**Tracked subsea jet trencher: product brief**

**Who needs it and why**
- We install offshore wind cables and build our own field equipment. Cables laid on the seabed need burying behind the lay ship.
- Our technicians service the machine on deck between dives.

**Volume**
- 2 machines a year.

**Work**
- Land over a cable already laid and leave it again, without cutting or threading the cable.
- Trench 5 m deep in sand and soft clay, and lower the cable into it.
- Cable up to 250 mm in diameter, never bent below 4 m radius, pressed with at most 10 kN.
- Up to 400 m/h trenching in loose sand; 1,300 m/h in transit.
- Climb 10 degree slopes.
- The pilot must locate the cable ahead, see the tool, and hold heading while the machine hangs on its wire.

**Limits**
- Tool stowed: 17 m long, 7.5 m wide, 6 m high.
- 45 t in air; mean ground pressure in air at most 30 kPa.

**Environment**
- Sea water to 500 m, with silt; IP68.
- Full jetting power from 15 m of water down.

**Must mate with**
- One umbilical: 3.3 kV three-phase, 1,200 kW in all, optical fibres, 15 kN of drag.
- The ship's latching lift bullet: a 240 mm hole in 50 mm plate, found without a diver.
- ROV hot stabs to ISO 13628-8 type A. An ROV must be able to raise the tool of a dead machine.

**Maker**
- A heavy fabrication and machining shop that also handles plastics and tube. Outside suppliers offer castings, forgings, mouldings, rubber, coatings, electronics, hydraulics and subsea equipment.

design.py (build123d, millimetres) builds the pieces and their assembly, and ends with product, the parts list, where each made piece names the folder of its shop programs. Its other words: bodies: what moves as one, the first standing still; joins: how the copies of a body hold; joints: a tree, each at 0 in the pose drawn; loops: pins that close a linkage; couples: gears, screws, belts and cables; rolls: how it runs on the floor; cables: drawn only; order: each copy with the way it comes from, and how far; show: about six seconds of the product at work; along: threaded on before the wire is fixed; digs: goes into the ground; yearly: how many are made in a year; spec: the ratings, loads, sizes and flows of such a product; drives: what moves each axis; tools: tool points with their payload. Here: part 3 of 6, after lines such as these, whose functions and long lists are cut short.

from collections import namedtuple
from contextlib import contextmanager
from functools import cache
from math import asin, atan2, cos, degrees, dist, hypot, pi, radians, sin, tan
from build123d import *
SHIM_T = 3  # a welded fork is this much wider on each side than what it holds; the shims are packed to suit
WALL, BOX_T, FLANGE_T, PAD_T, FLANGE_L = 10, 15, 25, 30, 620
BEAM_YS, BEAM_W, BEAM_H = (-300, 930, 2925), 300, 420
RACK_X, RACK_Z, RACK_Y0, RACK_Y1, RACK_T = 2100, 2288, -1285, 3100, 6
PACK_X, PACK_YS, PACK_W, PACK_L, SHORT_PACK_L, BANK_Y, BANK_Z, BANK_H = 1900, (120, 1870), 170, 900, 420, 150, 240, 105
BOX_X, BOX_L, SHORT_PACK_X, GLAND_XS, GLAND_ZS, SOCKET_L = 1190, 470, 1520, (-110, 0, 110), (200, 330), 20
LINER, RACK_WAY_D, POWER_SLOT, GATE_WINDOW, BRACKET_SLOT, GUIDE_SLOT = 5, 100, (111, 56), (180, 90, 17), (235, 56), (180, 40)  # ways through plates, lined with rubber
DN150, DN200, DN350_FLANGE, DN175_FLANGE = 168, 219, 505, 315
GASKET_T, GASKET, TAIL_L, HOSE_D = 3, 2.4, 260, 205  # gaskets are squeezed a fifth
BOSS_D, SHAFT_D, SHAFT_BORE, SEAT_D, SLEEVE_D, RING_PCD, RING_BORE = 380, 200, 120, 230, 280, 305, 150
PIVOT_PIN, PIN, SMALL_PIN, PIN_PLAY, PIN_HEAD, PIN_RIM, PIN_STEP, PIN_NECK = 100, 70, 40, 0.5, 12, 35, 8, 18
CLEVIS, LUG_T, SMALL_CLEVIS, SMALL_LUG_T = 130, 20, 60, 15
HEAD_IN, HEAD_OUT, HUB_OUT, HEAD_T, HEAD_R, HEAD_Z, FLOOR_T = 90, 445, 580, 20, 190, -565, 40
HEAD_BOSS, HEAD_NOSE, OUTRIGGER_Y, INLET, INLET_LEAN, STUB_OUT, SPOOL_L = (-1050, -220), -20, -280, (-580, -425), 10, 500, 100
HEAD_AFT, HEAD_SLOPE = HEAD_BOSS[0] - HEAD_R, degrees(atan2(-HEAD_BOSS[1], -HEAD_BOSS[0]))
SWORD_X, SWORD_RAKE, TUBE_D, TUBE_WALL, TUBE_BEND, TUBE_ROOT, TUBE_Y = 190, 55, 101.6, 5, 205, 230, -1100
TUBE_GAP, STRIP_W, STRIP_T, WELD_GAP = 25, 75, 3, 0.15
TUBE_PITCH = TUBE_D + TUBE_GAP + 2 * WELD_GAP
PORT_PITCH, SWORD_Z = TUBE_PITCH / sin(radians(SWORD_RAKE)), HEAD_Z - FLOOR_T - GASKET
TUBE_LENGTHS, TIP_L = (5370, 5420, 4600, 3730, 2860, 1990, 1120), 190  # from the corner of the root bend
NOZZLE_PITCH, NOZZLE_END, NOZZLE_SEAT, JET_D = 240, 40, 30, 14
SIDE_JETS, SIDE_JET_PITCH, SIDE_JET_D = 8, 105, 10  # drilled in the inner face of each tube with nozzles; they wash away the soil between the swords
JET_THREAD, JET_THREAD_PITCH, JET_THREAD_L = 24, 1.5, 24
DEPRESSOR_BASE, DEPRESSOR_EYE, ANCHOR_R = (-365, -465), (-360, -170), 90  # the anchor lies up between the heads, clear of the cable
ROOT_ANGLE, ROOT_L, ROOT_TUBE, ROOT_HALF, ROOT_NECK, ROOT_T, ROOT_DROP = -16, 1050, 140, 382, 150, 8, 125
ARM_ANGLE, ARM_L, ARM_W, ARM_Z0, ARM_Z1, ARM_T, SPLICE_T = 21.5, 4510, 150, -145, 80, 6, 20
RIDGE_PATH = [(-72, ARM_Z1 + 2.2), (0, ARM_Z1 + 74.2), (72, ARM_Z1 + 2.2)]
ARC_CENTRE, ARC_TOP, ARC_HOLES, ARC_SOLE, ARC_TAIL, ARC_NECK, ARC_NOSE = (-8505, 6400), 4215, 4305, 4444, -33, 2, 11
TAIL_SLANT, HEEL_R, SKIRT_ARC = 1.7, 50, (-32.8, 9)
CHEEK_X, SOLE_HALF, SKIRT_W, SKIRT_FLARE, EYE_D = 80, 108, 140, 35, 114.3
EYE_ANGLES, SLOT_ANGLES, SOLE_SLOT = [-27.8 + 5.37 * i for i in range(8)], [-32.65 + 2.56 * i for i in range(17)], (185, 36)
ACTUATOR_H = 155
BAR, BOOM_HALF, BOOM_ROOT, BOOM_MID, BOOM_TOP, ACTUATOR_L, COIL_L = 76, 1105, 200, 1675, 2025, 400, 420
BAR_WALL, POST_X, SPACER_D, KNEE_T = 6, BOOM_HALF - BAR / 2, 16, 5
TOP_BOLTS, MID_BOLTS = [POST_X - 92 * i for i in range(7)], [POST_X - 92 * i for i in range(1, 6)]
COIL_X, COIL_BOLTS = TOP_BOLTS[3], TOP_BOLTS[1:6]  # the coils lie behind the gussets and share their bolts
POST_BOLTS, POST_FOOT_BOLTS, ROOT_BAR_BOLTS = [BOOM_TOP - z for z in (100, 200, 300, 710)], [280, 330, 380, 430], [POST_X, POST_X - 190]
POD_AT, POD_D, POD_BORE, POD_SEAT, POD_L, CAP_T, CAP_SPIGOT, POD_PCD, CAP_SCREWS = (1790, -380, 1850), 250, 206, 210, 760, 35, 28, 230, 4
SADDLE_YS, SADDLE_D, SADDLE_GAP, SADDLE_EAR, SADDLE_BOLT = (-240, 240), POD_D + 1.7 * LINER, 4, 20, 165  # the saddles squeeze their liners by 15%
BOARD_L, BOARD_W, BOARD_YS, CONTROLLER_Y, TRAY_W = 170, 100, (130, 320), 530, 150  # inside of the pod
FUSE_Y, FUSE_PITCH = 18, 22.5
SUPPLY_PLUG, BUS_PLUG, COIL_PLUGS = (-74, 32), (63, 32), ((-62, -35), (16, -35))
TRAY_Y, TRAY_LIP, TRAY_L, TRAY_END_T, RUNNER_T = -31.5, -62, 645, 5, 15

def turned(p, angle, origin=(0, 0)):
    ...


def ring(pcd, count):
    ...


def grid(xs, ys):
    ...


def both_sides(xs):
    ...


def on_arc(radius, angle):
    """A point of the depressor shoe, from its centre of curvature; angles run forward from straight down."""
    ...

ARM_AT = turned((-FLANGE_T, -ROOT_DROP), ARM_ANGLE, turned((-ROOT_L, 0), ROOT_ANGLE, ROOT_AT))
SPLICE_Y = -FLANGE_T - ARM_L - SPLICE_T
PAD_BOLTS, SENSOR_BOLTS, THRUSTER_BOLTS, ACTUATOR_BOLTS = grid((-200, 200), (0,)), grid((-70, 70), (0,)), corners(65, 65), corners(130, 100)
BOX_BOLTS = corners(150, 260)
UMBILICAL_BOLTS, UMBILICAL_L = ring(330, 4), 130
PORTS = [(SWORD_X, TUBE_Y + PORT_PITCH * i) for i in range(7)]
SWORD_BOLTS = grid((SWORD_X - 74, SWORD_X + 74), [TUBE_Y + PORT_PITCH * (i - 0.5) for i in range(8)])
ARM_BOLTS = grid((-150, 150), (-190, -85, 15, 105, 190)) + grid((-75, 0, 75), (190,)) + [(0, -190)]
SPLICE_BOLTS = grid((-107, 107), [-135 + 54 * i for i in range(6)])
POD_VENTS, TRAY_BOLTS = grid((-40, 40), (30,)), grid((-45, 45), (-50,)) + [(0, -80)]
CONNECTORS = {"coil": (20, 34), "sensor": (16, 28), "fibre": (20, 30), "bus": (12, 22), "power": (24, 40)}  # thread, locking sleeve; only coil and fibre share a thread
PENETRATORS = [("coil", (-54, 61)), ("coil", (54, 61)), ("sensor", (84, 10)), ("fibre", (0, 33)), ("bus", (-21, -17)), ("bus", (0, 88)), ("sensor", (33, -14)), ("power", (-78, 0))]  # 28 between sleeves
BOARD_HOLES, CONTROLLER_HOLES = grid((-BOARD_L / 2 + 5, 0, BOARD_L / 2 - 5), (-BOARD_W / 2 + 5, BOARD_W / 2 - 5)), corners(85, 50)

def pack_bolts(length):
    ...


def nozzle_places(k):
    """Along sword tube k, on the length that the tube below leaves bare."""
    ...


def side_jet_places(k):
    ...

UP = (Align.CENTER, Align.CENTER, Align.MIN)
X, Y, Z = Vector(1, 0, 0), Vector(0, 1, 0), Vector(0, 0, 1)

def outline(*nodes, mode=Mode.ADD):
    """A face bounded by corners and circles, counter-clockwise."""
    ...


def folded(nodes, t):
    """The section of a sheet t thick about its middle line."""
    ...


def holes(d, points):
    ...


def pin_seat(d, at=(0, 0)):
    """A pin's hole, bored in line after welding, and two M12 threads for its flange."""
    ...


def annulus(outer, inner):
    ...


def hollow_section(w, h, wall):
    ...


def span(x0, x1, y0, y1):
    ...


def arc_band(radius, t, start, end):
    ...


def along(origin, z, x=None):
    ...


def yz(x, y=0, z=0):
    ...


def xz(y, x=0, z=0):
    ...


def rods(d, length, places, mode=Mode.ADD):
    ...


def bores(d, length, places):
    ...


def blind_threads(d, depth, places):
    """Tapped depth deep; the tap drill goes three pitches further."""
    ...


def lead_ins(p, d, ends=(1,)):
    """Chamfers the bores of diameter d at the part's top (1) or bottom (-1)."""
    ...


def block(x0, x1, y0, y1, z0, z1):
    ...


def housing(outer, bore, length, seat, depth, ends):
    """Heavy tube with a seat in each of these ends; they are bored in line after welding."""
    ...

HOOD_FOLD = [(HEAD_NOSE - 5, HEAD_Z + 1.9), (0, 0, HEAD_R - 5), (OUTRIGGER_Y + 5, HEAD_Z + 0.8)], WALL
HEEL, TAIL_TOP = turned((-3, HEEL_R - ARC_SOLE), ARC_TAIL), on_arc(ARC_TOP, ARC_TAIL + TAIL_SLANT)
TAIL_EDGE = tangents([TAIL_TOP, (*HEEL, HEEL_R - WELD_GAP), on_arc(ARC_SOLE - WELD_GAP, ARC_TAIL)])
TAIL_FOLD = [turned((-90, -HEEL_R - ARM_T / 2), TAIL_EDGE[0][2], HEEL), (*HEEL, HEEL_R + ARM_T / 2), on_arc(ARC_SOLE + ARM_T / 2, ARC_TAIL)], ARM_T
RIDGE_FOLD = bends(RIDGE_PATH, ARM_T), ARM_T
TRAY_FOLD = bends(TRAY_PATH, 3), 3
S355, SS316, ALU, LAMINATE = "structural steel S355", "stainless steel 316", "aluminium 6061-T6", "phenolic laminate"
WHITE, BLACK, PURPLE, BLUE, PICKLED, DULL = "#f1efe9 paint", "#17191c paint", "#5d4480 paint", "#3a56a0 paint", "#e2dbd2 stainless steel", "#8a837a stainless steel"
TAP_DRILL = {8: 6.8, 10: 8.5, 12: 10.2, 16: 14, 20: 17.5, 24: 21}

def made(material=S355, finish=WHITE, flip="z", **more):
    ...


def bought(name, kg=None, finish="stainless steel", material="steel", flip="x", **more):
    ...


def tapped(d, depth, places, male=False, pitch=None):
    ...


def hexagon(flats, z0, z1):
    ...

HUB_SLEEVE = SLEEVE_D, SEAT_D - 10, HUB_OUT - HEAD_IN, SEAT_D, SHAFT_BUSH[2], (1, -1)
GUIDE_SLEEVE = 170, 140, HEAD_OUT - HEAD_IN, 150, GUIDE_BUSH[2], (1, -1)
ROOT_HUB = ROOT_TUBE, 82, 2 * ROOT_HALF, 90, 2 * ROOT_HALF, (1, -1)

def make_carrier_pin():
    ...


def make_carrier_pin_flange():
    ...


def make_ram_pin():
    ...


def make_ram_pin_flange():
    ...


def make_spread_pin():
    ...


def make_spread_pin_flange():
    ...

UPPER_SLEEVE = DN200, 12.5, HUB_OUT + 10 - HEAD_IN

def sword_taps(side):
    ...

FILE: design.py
def head_floor(side):
    """One blank for both heads, tapped from opposite faces; the threads are blind, so that no water passes the gasket."""
    with BuildPart() as p:
        with BuildSketch():
            outline((HEAD_IN, HEAD_AFT), (HEAD_OUT, HEAD_AFT), (HEAD_OUT, OUTRIGGER_Y), (HUB_OUT, OUTRIGGER_Y), (HUB_OUT, HEAD_NOSE), (HEAD_IN, HEAD_NOSE))
            holes(TUBE_D - 2 * TUBE_WALL, PORTS)
        extrude(amount=FLOOR_T / 2, both=True)
        blind_threads(16, 26, sword_taps(side))
    return p.part


@made(SS316)
def make_starboard_head_floor():
    return head_floor(1)


@made(SS316)
def make_port_head_floor():
    return head_floor(-1)


@made()
def make_hub_hood():
    with BuildPart() as p:
        with BuildSketch():
            folded(*HOOD_FOLD)
        extrude(amount=(HUB_OUT - HEAD_OUT - HEAD_T) / 2, both=True)
    return p.part


@made()
def make_hub_cheek():
    with BuildPart() as p:
        with BuildSketch():
            outline((OUTRIGGER_Y, HEAD_Z), (HEAD_NOSE, HEAD_Z), (0, 0, HEAD_R))
            holes(SLEEVE_D + 0.4, [(0, 0)])
            holes(18, [(-150, HEAD_Z + 40)])
        extrude(amount=HEAD_T / 2, both=True)
    return p.part


@made(SS316)
def make_hub_sleeve():
    return housing(*HUB_SLEEVE)


@made(SS316)
def make_upper_sleeve():
    d, wall, length = UPPER_SLEEVE
    with BuildPart() as p:
        with BuildSketch():
            annulus(d, d - 2 * wall)
        extrude(amount=length / 2, both=True)
    return p.part


PIN_TUNNEL = DN150, 5, HEAD_OUT - HEAD_IN  # diameter, wall, length


@made(SS316)
def make_pin_tunnel():  # the depressor cylinder's anchor pin is fitted and drawn through it
    d, wall, length = PIN_TUNNEL
    with BuildPart() as p:
        with BuildSketch():
            annulus(d, d - 2 * wall)
        extrude(amount=length / 2, both=True)
    return p.part


@made(SS316)
def make_guide_sleeve():
    return housing(*GUIDE_SLEEVE)


@made()
def make_sleeve_collar():
    with BuildPart() as p:
        with BuildSketch():
            annulus(310, UPPER_SLEEVE[0] + 0.4)
        extrude(amount=LUG_T / 2, both=True)
    return p.part


INLET_STUB = DN150, 5, STUB_OUT - FLANGE_T - HEAD_OUT  # diameter, wall, length


@made(SS316, "stainless steel")
def make_inlet_stub():
    d, wall, length = INLET_STUB
    with BuildPart() as p:
        with BuildSketch():
            annulus(d, d - 2 * wall)
        extrude(amount=length / 2, both=True)
    return p.part


INLET_SPOOL = DN150, 5, SPOOL_L  # diameter, wall, length


@made(SS316, "stainless steel")
def make_inlet_spool():
    d, wall, length = INLET_SPOOL
    with BuildPart() as p:
        with BuildSketch():
            annulus(d, d - 2 * wall)
        extrude(amount=length / 2, both=True)
    return p.part


# ================================================================ swords (x along the blade from the root bend's corner, y toward the nozzles)
def sword_joint():
    with Locations((SWORD_X, PORTS[3][1])):
        RectangleRounded(196, 1200, 15)
    holes(17.5, SWORD_BOLTS)
    holes(TUBE_D - 2 * TUBE_WALL, PORTS)


@made(SS316, DULL)
def make_sword_flange():
    with BuildPart() as p:
        with BuildSketch():
            sword_joint()
        extrude(amount=FLANGE_T / 2, both=True)
    return p.part


@made("rubber NBR", "black rubber")
def make_sword_gasket():
    with BuildPart() as p:
        with BuildSketch():
            sword_joint()
        extrude(amount=GASKET_T / 2, both=True)
    return p.part


TUBE_START, TIP_END = turned((FLANGE_T - TUBE_ROOT, 0), 90 - SWORD_RAKE), turned((TIP_L, 0), -SWORD_RAKE, (TUBE_LENGTHS[0], 0))


def sword_tube(k, side=1):
    with BuildPart() as p:
        with BuildLine():
            FilletPolyline(TUBE_START, (0, 0), (TUBE_LENGTHS[k], 0), *([] if k else [TIP_END]), radius=TUBE_BEND)
        with BuildSketch(Plane((*TUBE_START, 0), x_dir=Z, z_dir=(*TUBE_START, 0))):
            annulus(TUBE_D, TUBE_D - 2 * TUBE_WALL)
        sweep()
        if k:
            bores(NOZZLE_SEAT, TUBE_D, [along((x, 0, 0), Y) for x in nozzle_places(k)])
            bores(SIDE_JET_D, TUBE_D, [along((x, 0, 0), -Z) for x in side_jet_places(k)])
        if side < 0:
            mirror(about=Plane.XY, mode=Mode.REPLACE)
    return p.part


@made(SS316, PICKLED)
def make_sword_tube_a():
    return sword_tube(0)


@made(SS316, PICKLED)
def make_sword_tube_b():
    return sword_tube(1)


@made(SS316, PICKLED)
def make_sword_tube_c():
    return sword_tube(2)


@made(SS316, PICKLED)
def make_sword_tube_d():
    return sword_tube(3)


@made(SS316, PICKLED)
def make_sword_tube_e():
    return sword_tube(4)


@made(SS316, PICKLED)
def make_sword_tube_f():
    return sword_tube(5)


@made(SS316, PICKLED)
def make_sword_tube_g():
    return sword_tube(6)


@made(SS316, PICKLED)
def make_port_sword_tube_b():
    return sword_tube(1, -1)


@made(SS316, PICKLED)
def make_port_sword_tube_c():
    return sword_tube(2, -1)


@made(SS316, PICKLED)
def make_port_sword_tube_d():
    return sword_tube(3, -1)


@made(SS316, PICKLED)
def make_port_sword_tube_e():
    return sword_tube(4, -1)


@made(SS316, PICKLED)
def make_port_sword_tube_f():
    return sword_tube(5, -1)


@made(SS316, PICKLED)
def make_port_sword_tube_g():
    return sword_tube(6, -1)


STRIP_START, TUBE_SHIFT = 160, PORT_PITCH * cos(radians(SWORD_RAKE))


STRIP_OUT = (TUBE_D ** 2 - (TUBE_PITCH - STRIP_W - WELD_GAP) ** 2) ** 0.5 / 2 + STRIP_T / 2


def sword_strip(k):
    """Closes the groove above tube k, on either face of the blade; the hollow behind it floods."""
    with BuildPart() as p:
        Box(STRIP_W, STRIP_T, TUBE_LENGTHS[k] - STRIP_START)
    return p.part


@made(SS316, PICKLED)
def make_sword_strip_a():
    return sword_strip(1)


@made(SS316, PICKLED)
def make_sword_strip_b():
    return sword_strip(2)


@made(SS316, PICKLED)
def make_sword_strip_c():
    return sword_strip(3)


@made(SS316, PICKLED)
def make_sword_strip_d():
    return sword_strip(4)


@made(SS316, PICKLED)
def make_sword_strip_e():
    return sword_strip(5)


@made(SS316, PICKLED)
def make_sword_strip_f():
    return sword_strip(6)


@made(SS316, PICKLED)
def make_sword_cheek():
    with BuildPart() as p:
        with BuildSketch():
            upper, lower = ((-TUBE_SHIFT * k, TUBE_PITCH * k) for k in (-0.1, 6.1))
            outline(*[turned(q, 0, row) for q, row in ((TUBE_START, upper), ((0, 0), upper), ((300, 0), upper), ((300, 0), lower), ((0, 0), lower), (TUBE_START, lower))])
        extrude(amount=STRIP_T / 2, both=True)
    return p.part


@made(SS316, "#9a8468 stainless steel")
def make_tube_cap():  # the nozzle next to it is unscrewed to flush the tube
    with BuildPart() as p:
        with BuildSketch():
            outline((0, 0, TUBE_D / 2), (-22, 1 - TUBE_D / 2 - TUBE_GAP), (22, 1 - TUBE_D / 2 - TUBE_GAP))
        extrude(amount=6 / 2, both=True)
    return p.part


@made(SS316, PICKLED)
def make_lifting_tab():
    with BuildPart() as p:
        with BuildSketch():
            outline((-60, 0), (60, 0), (0, 50, 28))
            holes(22, [(0, 48)])
        extrude(amount=WALL / 2, both=True)
    return p.part


# outside, spigot, spigot's length, body's length, mouth, throat
NOZZLE_BOSS, WASH_NOZZLE = (52, NOZZLE_SEAT - 0.2, 8, 38, JET_THREAD, JET_THREAD), (TUBE_D - 1.6, TUBE_D - 2 * TUBE_WALL - 0.4, 15, 40, 80, 45)


def nozzle(outer, spigot, spigot_l, length, mouth, throat):
    with BuildPart() as p:
        with BuildSketch(Plane.XZ):
            nose = outer / 8
            outline((mouth / 2, -spigot_l), (spigot / 2, -spigot_l), (spigot / 2, 0), (outer / 2, 0), (outer / 2, length - nose), (outer / 2 - nose, length),
                    (throat / 2, length), (throat / 2, length / 2))
        revolve()
    return p.part


@made(SS316, DULL, "x")
def make_nozzle_boss():
    return nozzle(*NOZZLE_BOSS)


@bought("screw-in jet nozzle M24 x 1.5, bore 14, hardened stainless", 0.07, DULL, threads=tapped(JET_THREAD, JET_THREAD_L, [Pos(0, 0, -JET_THREAD_L)], True, JET_THREAD_PITCH))
def make_jet_nozzle():
    with BuildPart() as p:
        with BuildSketch():
            RegularPolygon(16, 6, major_radius=False)
        extrude(amount=8)
        rods(JET_THREAD, JET_THREAD_L, [(0, 0, -JET_THREAD_L)])
        Cylinder(JET_D / 2, 2 * JET_THREAD_L, mode=Mode.SUBTRACT)
    return p.part


@made(SS316, "#22252c stainless steel", "x")
def make_wash_nozzle():
    return nozzle(*WASH_NOZZLE)


# ================================================================ depressor
def root_end(z):
    """Where the root meets its flange, z above its middle line."""
    return -ROOT_L - z * tan(radians(ARM_ANGLE - ROOT_ANGLE))


def root_deck(z):
    """The starboard edge of the root's top or bottom, from the flange to the hub."""
    return [(ROOT_NECK, root_end(z)), (ROOT_NECK, -ROOT_L + 70), (ROOT_HALF - 12, 0)]


ROOT_IN = ROOT_TUBE / 2 + 0.1
ROOT_UNDER, COPE_END = -ROOT_IN - ROOT_T, 35  # the four webs are coped to the hub, and end this far from its axis
ROOT_EDGE = (ROOT_NECK - 8, -ROOT_L + 70), (ROOT_HALF - 22, 0)


@made()
def make_root_top():
    with BuildPart() as p:
        with BuildSketch():
            half = root_deck(ROOT_IN)
            outline(*half, *[(-x, y) for x, y in half[::-1]])
        extrude(amount=ROOT_T / 2, both=True)
    return p.part


@made()
def make_root_bottom():
    with BuildPart() as p:
        with BuildSketch():
            keel = CLEVIS / 2 + LUG_T
            outline((keel, root_end(ROOT_UNDER)), *root_deck(ROOT_UNDER), (keel, 0))
        extrude(amount=ROOT_T / 2, both=True)
    return p.part


@made()
def make_root_belly():  # closes the box between the keels
    with BuildPart() as p:
        with BuildSketch():
            span(WELD_GAP - CLEVIS / 2, CLEVIS / 2 - WELD_GAP, root_end(ROOT_UNDER), 0)
            holes(25, grid((0,), (-ROOT_L + 130, -110)))
        extrude(amount=ROOT_T / 2, both=True)
    return p.part

@made()
def make_root_side():
    (x0, y0), (x1, y1) = ROOT_EDGE
    slant = atan2(x1 - x0, y1 - y0)
    hub = dist(*ROOT_EDGE) - ROOT_TUBE / 2 * (1 / cos(slant) - 1) - ROOT_T / 2 * tan(slant)
    with BuildPart() as p:
        with BuildSketch():
            outline((-12, -ROOT_IN), (hub - COPE_END, -ROOT_IN), (hub - COPE_END, ROOT_IN), (-120, ROOT_IN))
            holes(2 * ROOT_IN, [(hub, 0)])
            holes(50, [(90, 0), (260, 0)])
        extrude(amount=ROOT_T / 2, both=True)
    return p.part


@made()
def make_root_keel():  # the cylinder's lug and the box's inner web in one plate, from the arm's flange to the hub; 215 MPa at the rated torque
    with BuildPart() as p:
        with BuildSketch():
            outline((root_end(ROOT_IN), ROOT_IN), (root_end(-255), -255), (*DEPRESSOR_EYE, 75), (-COPE_END, ROOT_UNDER - 12), (-COPE_END, ROOT_IN))
            holes(2 * ROOT_IN, [(0, 0)])
            pin_seat(PIN, DEPRESSOR_EYE)
        extrude(amount=LUG_T / 2, both=True)
        lead_ins(p, PIN)
    return p.part


@made()
def make_root_hub():
    return housing(*ROOT_HUB)


@made()
def make_root_flange():
    with BuildPart() as p:
        with BuildSketch():
            RectangleRounded(370, 450, 15)
            holes(20, ARM_BOLTS)
        extrude(amount=FLANGE_T / 2, both=True)
    return p.part


@made()
def make_arm_flange():
    with BuildPart() as p:
        with BuildSketch():
            RectangleRounded(370, 450, 15)
            holes(22, ARM_BOLTS)
        extrude(amount=FLANGE_T / 2, both=True)
    return p.part


@made()
def make_arm_side():
    with BuildPart() as p:
        with BuildSketch():
            span(-ARM_L, 0, ARM_Z0 + ARM_T, ARM_Z1)
        extrude(amount=ARM_T / 2, both=True)
    return p.part


@made()
def make_arm_bottom():
    with BuildPart() as p:
        with BuildSketch():
            span(-ARM_W / 2, ARM_W / 2, -ARM_L, 0)
        extrude(amount=ARM_T / 2, both=True)
    return p.part


@made()
def make_arm_ridge():
    with BuildPart() as p:
        with BuildSketch():
            folded(*RIDGE_FOLD)
        extrude(amount=ARM_L / 2, both=True)
        (x, y0), (_, y1) = RIDGE_PATH[:2]
        with BuildSketch(*[Plane((s * x / 2, (y0 + y1) / 2, 0), x_dir=Z, z_dir=(-s, 1, 0)) for s in (-1, 1)]):  # flooding slots
            with Locations(*[(ARM_L / 2 - 140 - 166 * i, 0) for i in range(12)]):
                SlotOverall(80, 24)
        extrude(amount=ARM_T, both=True, mode=Mode.SUBTRACT)
    return p.part


@made()
def make_arm_gusset():
    with BuildPart() as p:
        with BuildSketch():
            outline((0, 0), (0, 100), (-15, 100), (-260, 12), (-260, 0))
        extrude(amount=WALL / 2, both=True)
    return p.part


@made()
def make_arm_splice():
    with BuildPart() as p:
        with BuildSketch():
            RectangleRounded(264, 330, 15)
            holes(16, SPLICE_BOLTS)
            holes(90, [(0, 0)])
        extrude(amount=SPLICE_T / 2, both=True)
    return p.part


@made()
def make_shoe_splice():
    with BuildPart() as p:
        with BuildSketch():
            RectangleRounded(264, 330, 15)
            holes(17.5, SPLICE_BOLTS)
            holes(90, [(0, 0)])
        extrude(amount=SPLICE_T / 2, both=True)
    return p.part


def at_splice(z):
    """A point on the back of the shoe's splice plate, from the shoe's centre of curvature."""
    return turned((SPLICE_Y - SPLICE_T, z), ARM_ANGLE, (ARM_AT[0] - ARC_CENTRE[0], ARM_AT[1] - ARC_CENTRE[1]))


@made()
def make_shoe_cheek():
    sole = ARC_SOLE - WELD_GAP
    with BuildPart() as p:
        with BuildSketch() as side:
            with BuildLine():
                ThreePointArc(on_arc(sole, ARC_TAIL), on_arc(sole, 0), on_arc(sole, ARC_NOSE))
                Polyline(on_arc(sole, ARC_NOSE), at_splice(-170), at_splice(145), on_arc(ARC_TOP, ARC_NECK))
                ThreePointArc(on_arc(ARC_TOP, ARC_NECK), on_arc(ARC_TOP, 0), TAIL_TOP)
                slant, flat = Line(*TAIL_EDGE[0][:2]), Line(*TAIL_EDGE[1][:2])
                TangentArc(slant @ 1, flat @ 0, tangent=slant % 1)
            make_face()
            fillet(side.vertices().sort_by_distance((*TAIL_TOP, 0))[0], 200)
            holes(EYE_D + 0.4, [on_arc(ARC_HOLES, a) for a in EYE_ANGLES])
            holes(14, [on_arc(ARC_SOLE - 45, a + da) for a in EYE_ANGLES[:-1] for da in (-1.3, 1.3)] + [on_arc(ARC_SOLE - 80, ARC_TAIL + 0.6)])
        extrude(amount=ARM_T / 2, both=True)
    return p.part


# inner radius, from and to (degrees), half the width
SHOE_SOLE, SHOE_BACK = (ARC_SOLE, ARC_TAIL, ARC_NOSE, SOLE_HALF), (ARC_TOP + 4, ARC_TAIL + 3, ARC_NECK, CHEEK_X - ARM_T)


@made()
def make_shoe_sole():
    with BuildPart() as p:
        with BuildSketch():
            arc_band(ARC_SOLE, ARM_T, ARC_TAIL, ARC_NOSE)
        extrude(amount=SOLE_HALF, both=True)
        with BuildSketch(*[Plane((*on_arc(ARC_SOLE, a), 0), x_dir=Z, z_dir=(*on_arc(1, a), 0)) for a in SLOT_ANGLES]):
            SlotOverall(*SOLE_SLOT)
        extrude(amount=2 * ARM_T, both=True, mode=Mode.SUBTRACT)
    return p.part


@made()
def make_shoe_back():
    with BuildPart() as p:
        with BuildSketch():
            arc_band(SHOE_BACK[0], ARM_T, *SHOE_BACK[1:3])
        extrude(amount=SHOE_BACK[3], both=True)
    return p.part


@made()
def make_shoe_neck():
    with BuildPart() as p:
        with BuildSketch():
            Rectangle(dist(at_splice(138), on_arc(ARC_TOP + 7, ARC_NECK)) - 4, 2 * SHOE_BACK[3])
        extrude(amount=ARM_T / 2, both=True)
    return p.part


@made()
def make_shoe_tab():
    with BuildPart() as p:
        with BuildSketch():
            outline((-60, 0), (60, 0), (0, 45, 35))
            holes(30, [(0, 45)])
        extrude(amount=WALL / 2, both=True)
    return p.part


@made()
def make_shoe_tail():  # rolled up from the sole's end, with the butt weld ground flush: the cable leaves over a round heel at any depth
    with BuildPart() as p:
        with BuildSketch():
            folded(*TAIL_FOLD)
        extrude(amount=SOLE_HALF, both=True)
    return p.part


SKIRT_MID = turned((SKIRT_W / 2, ARM_T / 2), SKIRT_FLARE, (ARC_SOLE + ARM_T - 1, SOLE_HALF + 0.2))  # radius and offset of the flared bar


@made(flip="x")
def make_shoe_skirt():  # rolled from flat bar, so its ends are square
    sweep_angle = SKIRT_ARC[1] - SKIRT_ARC[0]
    with BuildPart() as p:
        with BuildSketch(Plane.XZ.rotated((0, 0, -90 - sweep_angle / 2))):
            with Locations(SKIRT_MID):
                Rectangle(SKIRT_W, ARM_T, rotation=SKIRT_FLARE)
        revolve(revolution_arc=sweep_angle)
    return p.part


@made()
def make_shoe_rib():
    with BuildPart() as p:
        with BuildSketch():
            on_skirt = [turned((s - SKIRT_W / 2, ARM_T / 2 + WELD_GAP), SKIRT_FLARE, SKIRT_MID) for s in (0, 85)]
            outline((ARC_TOP + 15, CHEEK_X), (ARC_SOLE - WELD_GAP, CHEEK_X), (ARC_SOLE - WELD_GAP, on_skirt[0][1]), on_skirt[1], (ARC_SOLE - 30, 130), (ARC_TOP + 15, CHEEK_X + 12))
        extrude(amount=ARM_T / 2, both=True)
    return p.part


SHOE_EYE = EYE_D, 3.6, 2 * CHEEK_X  # diameter, wall, length


@made()
def make_shoe_eye():
    d, wall, length = SHOE_EYE
    with BuildPart() as p:
        with BuildSketch():
            annulus(d, d - 2 * wall)
        extrude(amount=length / 2, both=True)
    return p.part


# ================================================================ detector boom; its posts and upper bars are moulded glass-cloth laminate tube
ACTUATOR = "helical hydraulic rotary actuator, foot mount, 3 kN m at 210 bar, with load-holding valve and angle sensor"
ACTUATOR_TAPS = [along((s * ACTUATOR_L / 2, *q), X * -s) for s in (-1, 1) for q in ring(100, 4)]


@bought(ACTUATOR, 38, PURPLE)
def make_boom_actuator():
    with BuildPart() as p:
        rods(160, ACTUATOR_L - 61, [yz(30.5 - ACTUATOR_L / 2)])
        block(-150, 150, -45, 45, -ACTUATOR_H, -50)
        block(-160, 160, -120, 120, -ACTUATOR_H, 20 - ACTUATOR_H)
        bores(90, ACTUATOR_L, [yz(-ACTUATOR_L / 2)])
        bores(17.5, 20, [(*q, -ACTUATOR_H) for q in ACTUATOR_BOLTS])
    return p.part


@bought(ACTUATOR, 20, threads=tapped(12, 25, ACTUATOR_TAPS))
def make_actuator_shaft():
    with BuildPart() as p:
        rods(89.9, ACTUATOR_L, [yz(-ACTUATOR_L / 2)])
        rods(140, 30, [yz(-ACTUATOR_L / 2), yz(ACTUATOR_L / 2 - 30)])
        bores(12, 25, ACTUATOR_TAPS)
    return p.part


@made()
def make_actuator_pad():
    with BuildPart() as p:
        with BuildSketch():
            RectangleRounded(340, BEAM_H - 40, 20)
            holes(16, ACTUATOR_BOLTS)
        extrude(amount=PAD_T / 2, both=True)
    return p.part


@made(SS316, "stainless steel")
def make_straddle_shim():
    with BuildPart() as p:
        with BuildSketch():
            annulus(140, 60)
            holes(13.5, ring(100, 4))
        extrude(amount=SHIM_T / 2, both=True)
    return p.part


@made()
def make_straddle_lug():
    with BuildPart() as p:
        with BuildSketch():
            outline((0, 0, 75), (BAR / 2, BOOM_ROOT - BAR / 2), (-BAR / 2, BOOM_ROOT - BAR / 2))
            holes(13.5, ring(100, 4))
        extrude(amount=LUG_T / 2, both=True)
    return p.part


BOOM_ROOT_BAR = BAR, BAR, BAR_WALL, 2 * BOOM_HALF  # width, height, wall, length


@made()
def make_boom_root_bar():
    w, h, wall, length = BOOM_ROOT_BAR
    with BuildPart() as p:
        with BuildSketch():
            hollow_section(w, h, wall)
        extrude(amount=length / 2, both=True)
        bores(11, w, [yz(-w / 2, 0, z) for z in both_sides(ROOT_BAR_BOLTS)])
    return p.part


BOOM_SPACER = SPACER_D, 2.5, BAR - BAR_WALL  # diameter, wall, length


@made(SS316, "stainless steel")
def make_boom_spacer():
    d, wall, length = BOOM_SPACER
    with BuildPart() as p:
        with BuildSketch():
            annulus(d, d - 2 * wall)
        extrude(amount=length / 2, both=True)
    return p.part


def boom_bar(h, length, across):
    """At each bolt a spacer goes in through one wall and bears on the other, so that the section isn't crushed."""
    with BuildPart() as p:
        with BuildSketch():
            hollow_section(BAR, h, BAR_WALL)
        extrude(amount=length / 2, both=True)
        bores(11, BAR, [yz(-BAR / 2, 0, z) for z in across])
        bores(SPACER_D + 0.3, BAR / 2, [yz(-BAR / 2, 0, z) for z in across])
    return p.part


# height, length, bolts
BOOM_TOP_BAR = BAR, 2 * BOOM_HALF, both_sides(TOP_BOLTS)
BOOM_MID_BAR = 44, 2 * (BOOM_HALF - BAR), both_sides(MID_BOLTS)
BOOM_POST = BAR, BOOM_TOP - BOOM_ROOT - BAR, [z - (BOOM_TOP + BOOM_ROOT) / 2 for z in POST_BOLTS + POST_FOOT_BOLTS]
GUSSET_BOLTS = grid(TOP_BOLTS, (BOOM_TOP,)) + grid(MID_BOLTS, (BOOM_MID,)) + grid((POST_X,), POST_BOLTS)
FOOT_BOLTS = grid((POST_X,), POST_FOOT_BOLTS)
KNEE_BOLTS = FOOT_BOLTS + grid(ROOT_BAR_BOLTS, (BOOM_ROOT,))


@made(LAMINATE, "#2e3033 plastic", "y")
def make_boom_top_bar():
    return boom_bar(*BOOM_TOP_BAR)


@made(LAMINATE, "#2e3033 plastic", "y")
def make_boom_mid_bar():
    return boom_bar(*BOOM_MID_BAR)


@made(LAMINATE, "#2e3033 plastic", "y")
def make_boom_post():
    return boom_bar(*BOOM_POST)


@made("acetal (POM)", "#2e3033 plastic")
def make_boom_gusset():
    with BuildPart() as p:
        with BuildSketch():
            edge, inner, top, under = BOOM_HALF, BOOM_HALF - BAR, BOOM_TOP + BAR / 2, BOOM_TOP - BAR / 2
            foot = POST_BOLTS[-1] - 70
            outline((edge, foot), (edge, top), (480, top), (480, under), (inner - 40, BOOM_MID + 60), (inner - 40, BOOM_MID + 22), (570, BOOM_MID + 22), (570, BOOM_MID - 22), (inner, foot))
            outline((inner - 40, BOOM_MID + 120), (inner - 40, under - 70), (720, under - 60), mode=Mode.SUBTRACT)
            outline((inner, POST_BOLTS[-1]), (inner, BOOM_MID - 22), (650, BOOM_MID - 22), mode=Mode.SUBTRACT)
            holes(11, GUSSET_BOLTS)
        extrude(amount=WALL / 2, both=True)
    return p.part


@made()
def make_boom_knee():  # the aft one is welded to the root bar, the forward one bolted on after the post
    with BuildPart() as p:
        with BuildSketch():
            low, high = BOOM_ROOT - 20, POST_FOOT_BOLTS[-1] + 30
            outline((BOOM_HALF - 260, low), (BOOM_HALF, low), (BOOM_HALF, high), (BOOM_HALF - BAR, high), (BOOM_HALF - 260, low + 40))
            holes(11, KNEE_BOLTS)
        extrude(amount=KNEE_T / 2, both=True)
    return p.part


COIL_TAPS = [Pos(x - COIL_X, 0, 0) for x in COIL_BOLTS]


@bought("cable detector search coil, 24 V", 5, BLACK, "plastic", threads=tapped(10, 28, COIL_TAPS))
def make_search_coil():
    with BuildPart() as p:
        Box(COIL_L, 70, 70, align=UP)
        fillet(p.edges().filter_by(Axis.X).group_by(Axis.Z)[-1], 25)
        bores(10, 28, COIL_TAPS)
    return p.part


# ================================================================ valves, electrics, sensors
def valve_pack(length):
    with BuildPart() as p:
        Box(PACK_W, length, 420, align=UP)
        fillet(p.edges().filter_by(Axis.Z), 15)
        block(-92, 92, -length / 2 - 6, length / 2 + 6, 385, 400)
        block(-90, 90, -length / 2 - 45, length / 2 + 45, 0, 12)
        bores(13.5, 12, pack_bolts(length))
    return p.part


def solenoids(columns, height):
    with BuildPart() as p:
        Box(70 * columns, 280, 12, align=UP)
        with Locations((0, 0, 12)), GridLocations(70, 68, columns, 4):
            Cylinder(25, height - 12, align=UP)
    return p.part


LONG_PACK, SHORT_PACK = "oil-filled proportional valve pack, 10 stations, 24 V 0.8 A coils", "oil-filled track valve pack, 200 l/min, 24 V 0.8 A coils"


@bought(LONG_PACK, 140, BLACK, "aluminium")
def make_valve_pack():
    return valve_pack(PACK_L)


@bought(LONG_PACK, 14, "#b3302c paint", "aluminium")
def make_valve_bank():
    return solenoids(5, BANK_H)


@bought(SHORT_PACK, 70, BLACK, "aluminium")
def make_track_valve_pack():
    return valve_pack(SHORT_PACK_L)


@bought(SHORT_PACK, 6, "#b3302c paint", "aluminium")
def make_track_valve_bank():
    return solenoids(2, 67)


def oil_box():
    with BuildPart() as p:
        Box(350, BOX_L, 420, align=UP)
        fillet(p.edges().filter_by(Axis.Z), 25)
        block(-185, 185, -243, 243, 385, 405)
        for x in range(-120, 121, 60):
            block(x - 5, x + 5, -243, 0, 12, 385)
        rods(70, SOCKET_L, [xz(BOX_L / 2 + SOCKET_L, *q) for q in grid(GLAND_XS, GLAND_ZS)])
        block(-175, 175, -280, 280, 0, 12)
        bores(13.5, 12, BOX_BOLTS)
    return p.part


@bought("oil-filled umbilical termination box, 3.3 kV, with fibre splices", 170, BLACK)
def make_termination_box():
    return oil_box()


@bought("oil-filled subsea transformer and rectifier, 3.3 kV to 24 V 60 A, fused", 260, BLACK)
def make_transformer():
    return oil_box()


@bought("tinned earth lug for M10, 35 mm2", 0.05, "tin", "copper")
def make_earth_lug():
    with BuildPart() as p:
        block(-11, 11, -30, 12, 0, 5)
        rods(14, 28, [xz(-22, 0, 8)])
        bores(10.5, 5, [(0, 0, 0)])
    return p.part


@made(SS316, "stainless steel")
def make_earth_boss():  # a bare face for a bonding strap
    with BuildPart() as p:
        with BuildSketch():
            annulus(40, 10)
        extrude(amount=LUG_T / 2, both=True)
    return p.part


SOCKETS = {"Lamp": (55, 35), "Camera": (60, 73), "Sonar": (130, 85), "Compensator": (72, 100), "Beacon": (55, 63), "Altimeter": (45, 40)}  # y and z of each one's keyed socket


def sensor_foot(*sockets):
    block(-85, 85, -30, 30, 0, 10)
    for y, z in sockets:
        rods(24, SOCKET_L + 10, [xz(y, 0, z)])
    bores(11, 10, SENSOR_BOLTS)


@bought("umbilical strain termination with keyed plug, 3.3 kV, 4 x 3 cores, 12 fibres", 24)
def make_umbilical_socket():
    with BuildPart() as p:
        Cylinder(182, 12, align=UP)
        rods(130, UMBILICAL_L + 20, [(0, 0, -20)])
        chamfer(p.edges().sort_by(Axis.Z)[-1], 25)
        bores(90, 80, [(0, 0, -20)])
        block(38, 50, -5, 5, -20, 60)
        bores(13.5, 12, UMBILICAL_BOLTS)
    return p.part


JUNCTION_L, JUNCTION_H, JUNCTION_SOCKETS = 200, 100, grid((-25, 25), (-75, -25, 25, 75))


@bought("oil-filled sensor junction box, 10 keyed sockets, 24 V, fused", 4, BLACK, "aluminium")
def make_junction_box():
    with BuildPart() as p:
        Box(105, JUNCTION_L, JUNCTION_H - SOCKET_L, align=UP)
        fillet(p.edges().filter_by(Axis.Z), 10)
        rods(24, JUNCTION_H, JUNCTION_SOCKETS)
        sensor_foot()
    return p.part


@bought("subsea LED lamp 24 V 100 W", 3, "#e6b41e paint", "aluminium")
def make_lamp():
    with BuildPart() as p:
        with BuildSketch(Plane.XZ):
            outline((0, 10), (35, 10), (35, 50), (55, 80), (55, 150), (47, 150), (47, 144), (0, 144))
        revolve()
        block(-12, 12, -95, 95, 70, 130)
        sensor_foot(SOCKETS["Lamp"])
    return p.part


@bought("subsea camera 24 V 8 W", 2.5, BLACK, "aluminium")
def make_camera():
    with BuildPart() as p:
        sensor_foot(SOCKETS["Camera"])
        rods(80, 150, [(0, 0, 10)])
        rods(96, 30, [(0, 0, 150)])
        bores(70, 8, [(0, 0, 172)])
    return p.part


@bought("scanning sonar head 24 V 15 W", 5, "#223f8c paint", "aluminium")
def make_sonar():
    with BuildPart() as p:
        rods(104, 220, [xz(110, 0, 85)])
        fillet(p.edges().filter_by(GeomType.CIRCLE), 25)
        rods(56, 50, [(0, 0, 0)])
        sensor_foot(SOCKETS["Sonar"])
    return p.part


@bought("oil compensator 3 l, 0.35 bar, with level sensor", 9, "#223f8c paint", "plastic")
def make_compensator():
    with BuildPart() as p:
        rods(104, 480, [(0, 0, 10)])
        fillet(p.edges().sort_by(Axis.Z)[-1], 15)
        sensor_foot(SOCKETS["Compensator"])
    return p.part


# The rods draw 21 l from the reservoir, and 700 l of oil shrink by 13 l between a warm deck and 500 m: two of these give 40 l
MAIN_COMPENSATOR_L, MAIN_COMPENSATOR_D, LEVEL_SOCKET = 700, 320, (0, -100)


@bought("spring-loaded oil compensator 20 l, 0.35 bar, with level sensor and relief valve", 60, "#223f8c paint", "aluminium")
def make_main_compensator():
    with BuildPart() as p:
        Cylinder(MAIN_COMPENSATOR_D / 2, MAIN_COMPENSATOR_L, align=UP)
        fillet(p.edges().sort_by(Axis.Z)[-1], 30)
        Box(200, MAIN_COMPENSATOR_D + 90, 12, align=UP)
        rods(24, MAIN_COMPENSATOR_L + SOCKET_L, [LEVEL_SOCKET])
        bores(13.5, 12, pack_bolts(MAIN_COMPENSATOR_D))
    return p.part


STAB_W, STAB_PORT_Z = 80, 95


@bought("dual-port ROV hot stab receptacle ISO 13628-8 type A, 210 bar, with check valves and dummy stab", 6, material=SS316)
def make_hot_stab():  # an ROV's oil raises the tool of a dead vehicle
    with BuildPart() as p:
        sensor_foot()
        Box(STAB_W, STAB_W, 160, align=UP)
        with Locations((0, 0, 160)):
            Cone(30, 50, 25, align=UP)
        rods(16, 255, [(0, 0, 0)])
        rods(20, 130, [xz(65, 0, 255)])
    return p.part


@bought("diaphragm oil compensator 1 l, 0.35 bar, for the final drive's face seal", 4, "#3f7fc4 paint", "plastic")
def make_oil_pot():
    with BuildPart() as p:
        with BuildSketch(Plane.XZ):
            outline((0, 10), (55, 10), (55, 70), (35, 85), (35, 135), (50, 135), (50, 155), (0, 155))
        revolve()
        sensor_foot()
    return p.part


ACCUMULATOR_L, ACCUMULATOR_D, ACCUMULATOR_H = 580, 110, 75


@bought("piston accumulator 4 l, 250 bar, with foot", 20, PURPLE)
def make_accumulator():  # lets the depressor ride over a joint in the cable
    with BuildPart() as p:
        rods(ACCUMULATOR_D, ACCUMULATOR_L, [xz(ACCUMULATOR_L / 2, 0, ACCUMULATOR_H)])
        chamfer(p.edges().filter_by(GeomType.CIRCLE), 8)
        rods(ACCUMULATOR_D + 8, 60, [xz(30, 0, ACCUMULATOR_H)])
        block(-40, 40, -30, 30, 0, 40)
        sensor_foot()
    return p.part


GAUGE_W, GAUGE_L, GAUGE_PORT_Z = 100, 170, 50


@bought("sword pressure transmitter 16 bar in an oil-filled block, 24 V, CAN", 4, PURPLE, "aluminium")
def make_sword_gauge():
    with BuildPart() as p:
        Box(GAUGE_W, GAUGE_L, 95, align=UP)
        fillet(p.edges().filter_by(Axis.Z), 12)
        sensor_foot((GAUGE_L / 2 + SOCKET_L, GAUGE_PORT_Z))
    return p.part


@bought("acoustic positioning beacon 24 V 10 W", 4, BLACK, "aluminium")
def make_beacon():
    with BuildPart() as p:
        rods(70, 320, [(0, 0, 10)])
        fillet(p.edges().sort_by(Axis.Z)[-1], 30)
        sensor_foot(SOCKETS["Beacon"])
    return p.part


@bought("subsea altimeter 500 kHz with a 60 bar depth sensor, 24 V 3 W", 1.5, BLACK, "aluminium")
def make_altimeter():  # looks down at the seabed inboard of the track
    with BuildPart() as p:
        rods(50, 230, [(0, 0, 10)])
        chamfer(p.edges().sort_by(Axis.Z)[-1], 3)
        sensor_foot(SOCKETS["Altimeter"])
    return p.part


@bought("bolt-on aluminium anode 1.2 kg", 1.2, "aluminium", "aluminium")
def make_anode():
    with BuildPart() as p:
        Box(190, 80, 35, align=UP)
        chamfer(p.edges().group_by(Axis.Z)[-1], 6)
        with Locations(*[(*q, 35) for q in SENSOR_BOLTS]):
            CounterBoreHole(5.5, 15, 25)
    return p.part


POD_TAPS = [along((*q, s * POD_L / 2), Z * -s) for s in (-1, 1) for q in ring(POD_PCD, CAP_SCREWS)]
SEAT_DEPTH, GROOVE_D, GROOVE_W, GROOVE_ZS = 32, 202, 6.6, (-11.6, -23.2)  # paired O-rings, 5 cord, squeezed a fifth


@made(ALU, "#b5ae94 anodised aluminium")
def make_pod_tube():
    with BuildPart() as p:
        with BuildSketch(Plane.XZ):
            end = POD_L / 2
            half = [(POD_D / 2, end), (POD_SEAT / 2 + 1, end), (POD_SEAT / 2, end - 2), (POD_SEAT / 2, end - SEAT_DEPTH), (POD_BORE / 2, end - SEAT_DEPTH - 2)]
            outline(*half, *[(r, -z) for r, z in half[::-1]])
        revolve()
        blind_threads(8, 20, POD_TAPS)
    return p.part


VENT_TAPS, TRAY_TAPS = [along((*q, CAP_T), -Z) for q in POD_VENTS], [Pos(*q, -CAP_SPIGOT) for q in TRAY_BOLTS]


def pod_lid():
    with BuildPart() as p:
        Cylinder(POD_D / 2, CAP_T, align=UP)
        chamfer(p.edges().sort_by(Axis.Z)[-1], 2)
        rods(POD_SEAT - 0.1, CAP_SPIGOT, [(0, 0, -CAP_SPIGOT)])
        chamfer(p.edges().sort_by(Axis.Z)[0], 1)
        with BuildSketch(*[Plane.XY.offset(z) for z in GROOVE_ZS]):
            annulus(POD_D, GROOVE_D)
        extrude(amount=GROOVE_W, mode=Mode.SUBTRACT)
        bores(9, CAP_T, ring(POD_PCD, CAP_SCREWS))
    return p.part


@made(ALU, "#b5ae94 anodised aluminium")
def make_pod_cap():
    with BuildPart() as p:
        add(pod_lid())
        blind_threads(12, 24, VENT_TAPS)  # ports for the relief valve and the test plug
        bores(TAP_DRILL[12], CAP_T + CAP_SPIGOT, VENT_TAPS)
    return p.part


@made(ALU, "#b5ae94 anodised aluminium")
def make_connector_cap():
    with BuildPart() as p:
        add(pod_lid())
        for kind, at in PENETRATORS:
            bores(CONNECTORS[kind][0] + 0.5, CAP_T + CAP_SPIGOT, [(*at, -CAP_SPIGOT)])
        blind_threads(8, 18, TRAY_TAPS)
    return p.part


@bought("ORING 202x5", finish="black rubber", material="rubber NBR")
def make_pod_seal():
    with BuildPart() as p:
        Torus(GROOVE_D / 2 + 2.5, 2.5)
    return p.part


CONNECTOR_H, CONNECTOR_SHANK = 45, 88


def connector(kind):
    thread, body = CONNECTORS[kind]
    with BuildPart() as p:
        Cylinder(body / 2, CONNECTOR_H, align=UP)
        rods(thread, CONNECTOR_SHANK, [(0, 0, -CONNECTOR_SHANK)])
    return p.part


def connector_thread(kind):
    return tapped(CONNECTORS[kind][0], 35, [Pos(0, 0, -CONNECTOR_SHANK)], male=True)


@bought("keyed subsea bulkhead connector M20 with face seal, 21 contacts of 5 A", 0.35, "black rubber", "brass", threads=connector_thread("coil"))
def make_bulkhead_connector():
    return connector("coil")


@bought("keyed subsea bulkhead connector M16 with face seal, Ethernet and 4 contacts of 10 A", 0.25, "black rubber", "brass", threads=connector_thread("sensor"))
def make_sensor_connector():
    return connector("sensor")


@bought("keyed subsea optical bulkhead connector M20 with face seal, 4 single-mode fibres", 0.4, material=SS316, threads=connector_thread("fibre"))
def make_fibre_connector():
    return connector("fibre")


@bought("keyed subsea bulkhead connector M12 with face seal, 5 contacts for CAN and 24 V", 0.12, "black rubber", "brass", threads=connector_thread("bus"))
def make_bus_connector():
    return connector("bus")


@bought("keyed subsea power bulkhead connector M24 with face seal, 2 contacts of 80 A", 0.6, "black rubber", "brass", threads=connector_thread("power"))
def make_power_connector():
    return connector("power")


VENT_THREAD = tapped(12, 18, [Pos(0, 0, -18)], male=True)


def vent_stud():
    hexagon(22, 0, 8)
    rods(12, 18, [(0, 0, -18)])


@bought("subsea housing relief valve M12 with face seal, opens outward at 0.7 bar", 0.07, material=SS316, threads=VENT_THREAD)
def make_relief_valve():  # a pod that has wept vents itself on the way up
    with BuildPart() as p:
        vent_stud()
        Cylinder(10, 26, align=UP)
    return p.part


@bought("bleed and vacuum test plug M12 with face seal", 0.04, material=SS316, threads=VENT_THREAD)
def make_test_plug():  # opened before a cap is undone; the seals are proved through it
    with BuildPart() as p:
        vent_stud()
    return p.part


SADDLE_HALF, SADDLE_TAPS = SADDLE_BOLT + 15, [along((s * SADDLE_BOLT, SADDLE_GAP / 2, 0), Y) for s in (-1, 1)]


@made()
def make_pod_hanger():
    with BuildPart() as p:
        with BuildSketch():
            half = [(SADDLE_HALF, SADDLE_GAP / 2), (SADDLE_HALF, 45), (70, 175), (70, RACK_Z - RACK_T - POD_AT[2])]
            outline(*half, *[(-x, y) for x, y in half[::-1]])
            holes(SADDLE_D, [(0, 0)])
        extrude(amount=LUG_T / 2, both=True)
        blind_threads(10, 20, SADDLE_TAPS)
    return p.part


@made()
def make_pod_clamp():
    with BuildPart() as p:
        with BuildSketch():
            Circle(SADDLE_D / 2 + 18)
            span(-SADDLE_HALF, SADDLE_HALF, -SADDLE_GAP / 2 - SADDLE_EAR, 0)
            holes(SADDLE_D, [(0, 0)])
        extrude(amount=LUG_T / 2, both=True)
        split(bisect_by=Plane.XZ.offset(SADDLE_GAP / 2))
        bores(11, SADDLE_EAR, [xz(-SADDLE_GAP / 2, s * SADDLE_BOLT) for s in (-1, 1)])
    return p.part


@made("rubber NBR", "black rubber")
def make_pod_liner():  # keeps the aluminium off the steel
    with BuildPart() as p:
        with BuildSketch():
            annulus(POD_D + 2 * LINER, POD_D + 0.1)
        extrude(amount=LUG_T / 2, both=True)
    return p.part


TRAY_HOLES = [(y + a, b) for y in BOARD_YS for a, b in BOARD_HOLES] + [(CONTROLLER_Y + a, b) for a, b in CONTROLLER_HOLES]


@made("aluminium 5052-H32", "aluminium")
def make_pod_tray():  # a channel
    with BuildPart() as p:
        with BuildSketch():
            folded(*TRAY_FOLD)
        extrude(amount=TRAY_L, dir=-Z)
        bores(4.2, 10, [xz(TRAY_Y + 5, -x, TRAY_END_T - y) for y, x in TRAY_HOLES])
    return p.part


@made("aluminium 5052-H32", "aluminium")
def make_tray_end():
    with BuildPart() as p:
        with BuildSketch():
            half = [(25, -92), (TRAY_W / 2, TRAY_LIP), (TRAY_W / 2, TRAY_Y + 1.5)]
            outline(*half, *[(-x, y) for x, y in half[::-1]])
            holes(9, TRAY_BOLTS)
        extrude(amount=TRAY_END_T / 2, both=True)
    return p.part


@made("acetal (POM)", "white plastic")
def make_tray_runner():  # carries the tray's far end in the bore, and over the seal seat
    with BuildPart() as p:
        with BuildSketch():
            Circle(POD_BORE / 2 - 0.3)
            holes(100, [(0, 28)])
            holes(8, TRAY_BOLTS)
        extrude(amount=RUNNER_T / 2, both=True)
    return p.part


@made("FR4", "green plastic")
def make_valve_board():  # ten coil drivers on RS-485
    with BuildPart() as p:
        with BuildSketch():
            Rectangle(BOARD_L, BOARD_W)
            holes(3.2, BOARD_HOLES)
            holes(2.7, [(SUPPLY_PLUG[0] + FUSE_PITCH / 2, FUSE_Y)])  # under the fuse holder
        extrude(amount=1.6)
    return p.part


@bought("vehicle controller with fibre multiplexer, two CAN buses for the axis sensors, gyro, depth and leak inputs and fused sensor outputs, 24 V 40 W", 1.6, "aluminium", "aluminium")
def make_controller():
    with BuildPart() as p:
        Box(184, 114, 1.6, align=UP)
        Box(156, 114, 70, align=UP)
        bores(3.2, 2, CONTROLLER_HOLES)
    return p.part


# ================================================================ fasteners: A4-80 stainless, with thread locker in tapped holes
HEX = {8: (13, 5.3, 6.8), 10: (16, 6.4, 8.4), 12: (18, 7.5, 10.8), 16: (24, 10, 14.8), 20: (30, 12.5, 18), 24: (36, 15, 21.5)}  # across flats, head, nut


def hex_bolt(d, length):
    with BuildPart() as p:
        with BuildSketch():
            RegularPolygon(HEX[d][0] / 2, 6, major_radius=False)
        extrude(amount=HEX[d][1])
        rods(d, length, [(0, 0, -length)])
    return p.part


def cap_screw(d, length, head, key):
    with BuildPart() as p:
        Cylinder(head / 2, d, align=UP)
        rods(d, length, [(0, 0, -length)])
        with BuildSketch(Plane.XY.offset(d)):
            RegularPolygon(key / 2, 6, major_radius=False)
        extrude(amount=-0.55 * d, mode=Mode.SUBTRACT)
    return p.part


def hex_nut(d):
    with BuildPart() as p:
        with BuildSketch():
            RegularPolygon(HEX[d][0] / 2, 6, major_radius=False)
            holes(d, [(0, 0)])
        extrude(amount=HEX[d][2])
    return p.part


def lock_nut(d):
    with BuildPart() as p:
        add(hex_nut(d))
        with BuildSketch(Plane.XZ):  # collar with the nylon ring
            flats, _, height = HEX[d]
            outline((d / 2, height), (0.47 * flats, height), (0.4 * flats, height + 0.3 * d), (d / 2, height + 0.3 * d))
        revolve()
    return p.part


@bought("socket screw ISO 4762 M16x80 with locking patch", threads=tapped(16, 44, [Pos(0, 0, -80)], male=True), material=SS316, kg=0.17)
def make_track_bolt():
    return cap_screw(16, 80, 24, 14)


@bought("ISO4017 M10x20")
def make_bolt_m10x20():
    return hex_bolt(10, 20)


@bought("ISO4017 M10x40")
def make_bolt_m10x40():
    return hex_bolt(10, 40)


@bought("ISO4017 M10x100")
def make_bolt_m10x100():
    return hex_bolt(10, 100)


@bought("ISO4017 M10x110")
def make_bolt_m10x110():
    return hex_bolt(10, 110)


@bought("ISO4017 M12x25")
def make_bolt_m12x25():
    return hex_bolt(12, 25)


@bought("ISO4017 M12x30")
def make_bolt_m12x30():
    return hex_bolt(12, 30)


@bought("ISO4017 M12x40")
def make_bolt_m12x40():
    return hex_bolt(12, 40)


@bought("ISO4017 M16x40")
def make_bolt_m16x40():
    return hex_bolt(16, 40)


@bought("ISO4017 M16x50")
def make_bolt_m16x50():
    return hex_bolt(16, 50)


@bought("ISO4017 M20x45")
def make_bolt_m20x45():
    return hex_bolt(20, 45)


@bought("ISO4017 M20x50")
def make_bolt_m20x50():
    return hex_bolt(20, 50)


@bought("ISO4017 M20x70")
def make_bolt_m20x70():
    return hex_bolt(20, 70)


@bought("ISO4017 M20x80")
def make_bolt_m20x80():
    return hex_bolt(20, 80)


@bought("ISO4017 M20x180")
def make_bolt_m20x180():
    return hex_bolt(20, 180)


@bought("ISO4017 M24x55")
def make_bolt_m24x55():
    return hex_bolt(24, 55)


@bought("ISO4017 M24x65")
def make_bolt_m24x65():
    return hex_bolt(24, 65)


@bought("ISO4762 M3x6")
def make_screw_m3x6():
    return cap_screw(3, 6, 5.5, 2.5)


@bought("ISO4762 M8x20")
def make_screw_m8x20():
    return cap_screw(8, 20, 13, 6)


@bought("ISO4762 M8x25")
def make_screw_m8x25():
    return cap_screw(8, 25, 13, 6)


@bought("ISO4762 M8x50")
def make_screw_m8x50():
    return cap_screw(8, 50, 13, 6)


@bought("ISO4032 M12")
def make_nut_m12():
    return hex_nut(12)


@bought("ISO4032 M16")
def make_nut_m16():
    return hex_nut(16)


@bought("ISO4032 M20")
def make_nut_m20():
    return hex_nut(20)


@bought("ISO4032 M24")
def make_nut_m24():
    return hex_nut(24)


@bought("large washer ISO 7093 M12", 0.02, material=SS316)
def make_large_washer():
    with BuildPart() as p:
        with BuildSketch():
            annulus(37, 13)
        extrude(amount=3)
    return p.part


@bought("ISO7040 M8")
def make_lock_nut_m8():
    return lock_nut(8)


@bought("ISO7040 M10")
def make_lock_nut_m10():
    return lock_nut(10)


@bought("ISO7040 M16")
def make_lock_nut_m16():
    return lock_nut(16)


@bought("ISO7040 M20")
def make_lock_nut_m20():
    return lock_nut(20)


@bought("STANDOFF M3x10")
def make_standoff():
    with BuildPart() as p:
        with BuildSketch():
            annulus(4.2, 3)
        extrude(amount=10)
    return p.part


# ================================================================ placing and order of assembly
AT, BODIES, JOINS, JOINTS, LOOPS, COUPLES, DRIVES, CABLES, ORDER = {}, {"frame": []}, [], [], [], [], [], [], []
BENCHES, BARRELS, Beam = [ORDER], {}, namedtuple("Beam", "aft fore bottom top")
PINS = {PIVOT_PIN: (make_carrier_pin, make_carrier_pin_flange), PIN: (make_ram_pin, make_ram_pin_flange), SMALL_PIN: (make_spread_pin, make_spread_pin_flange)}
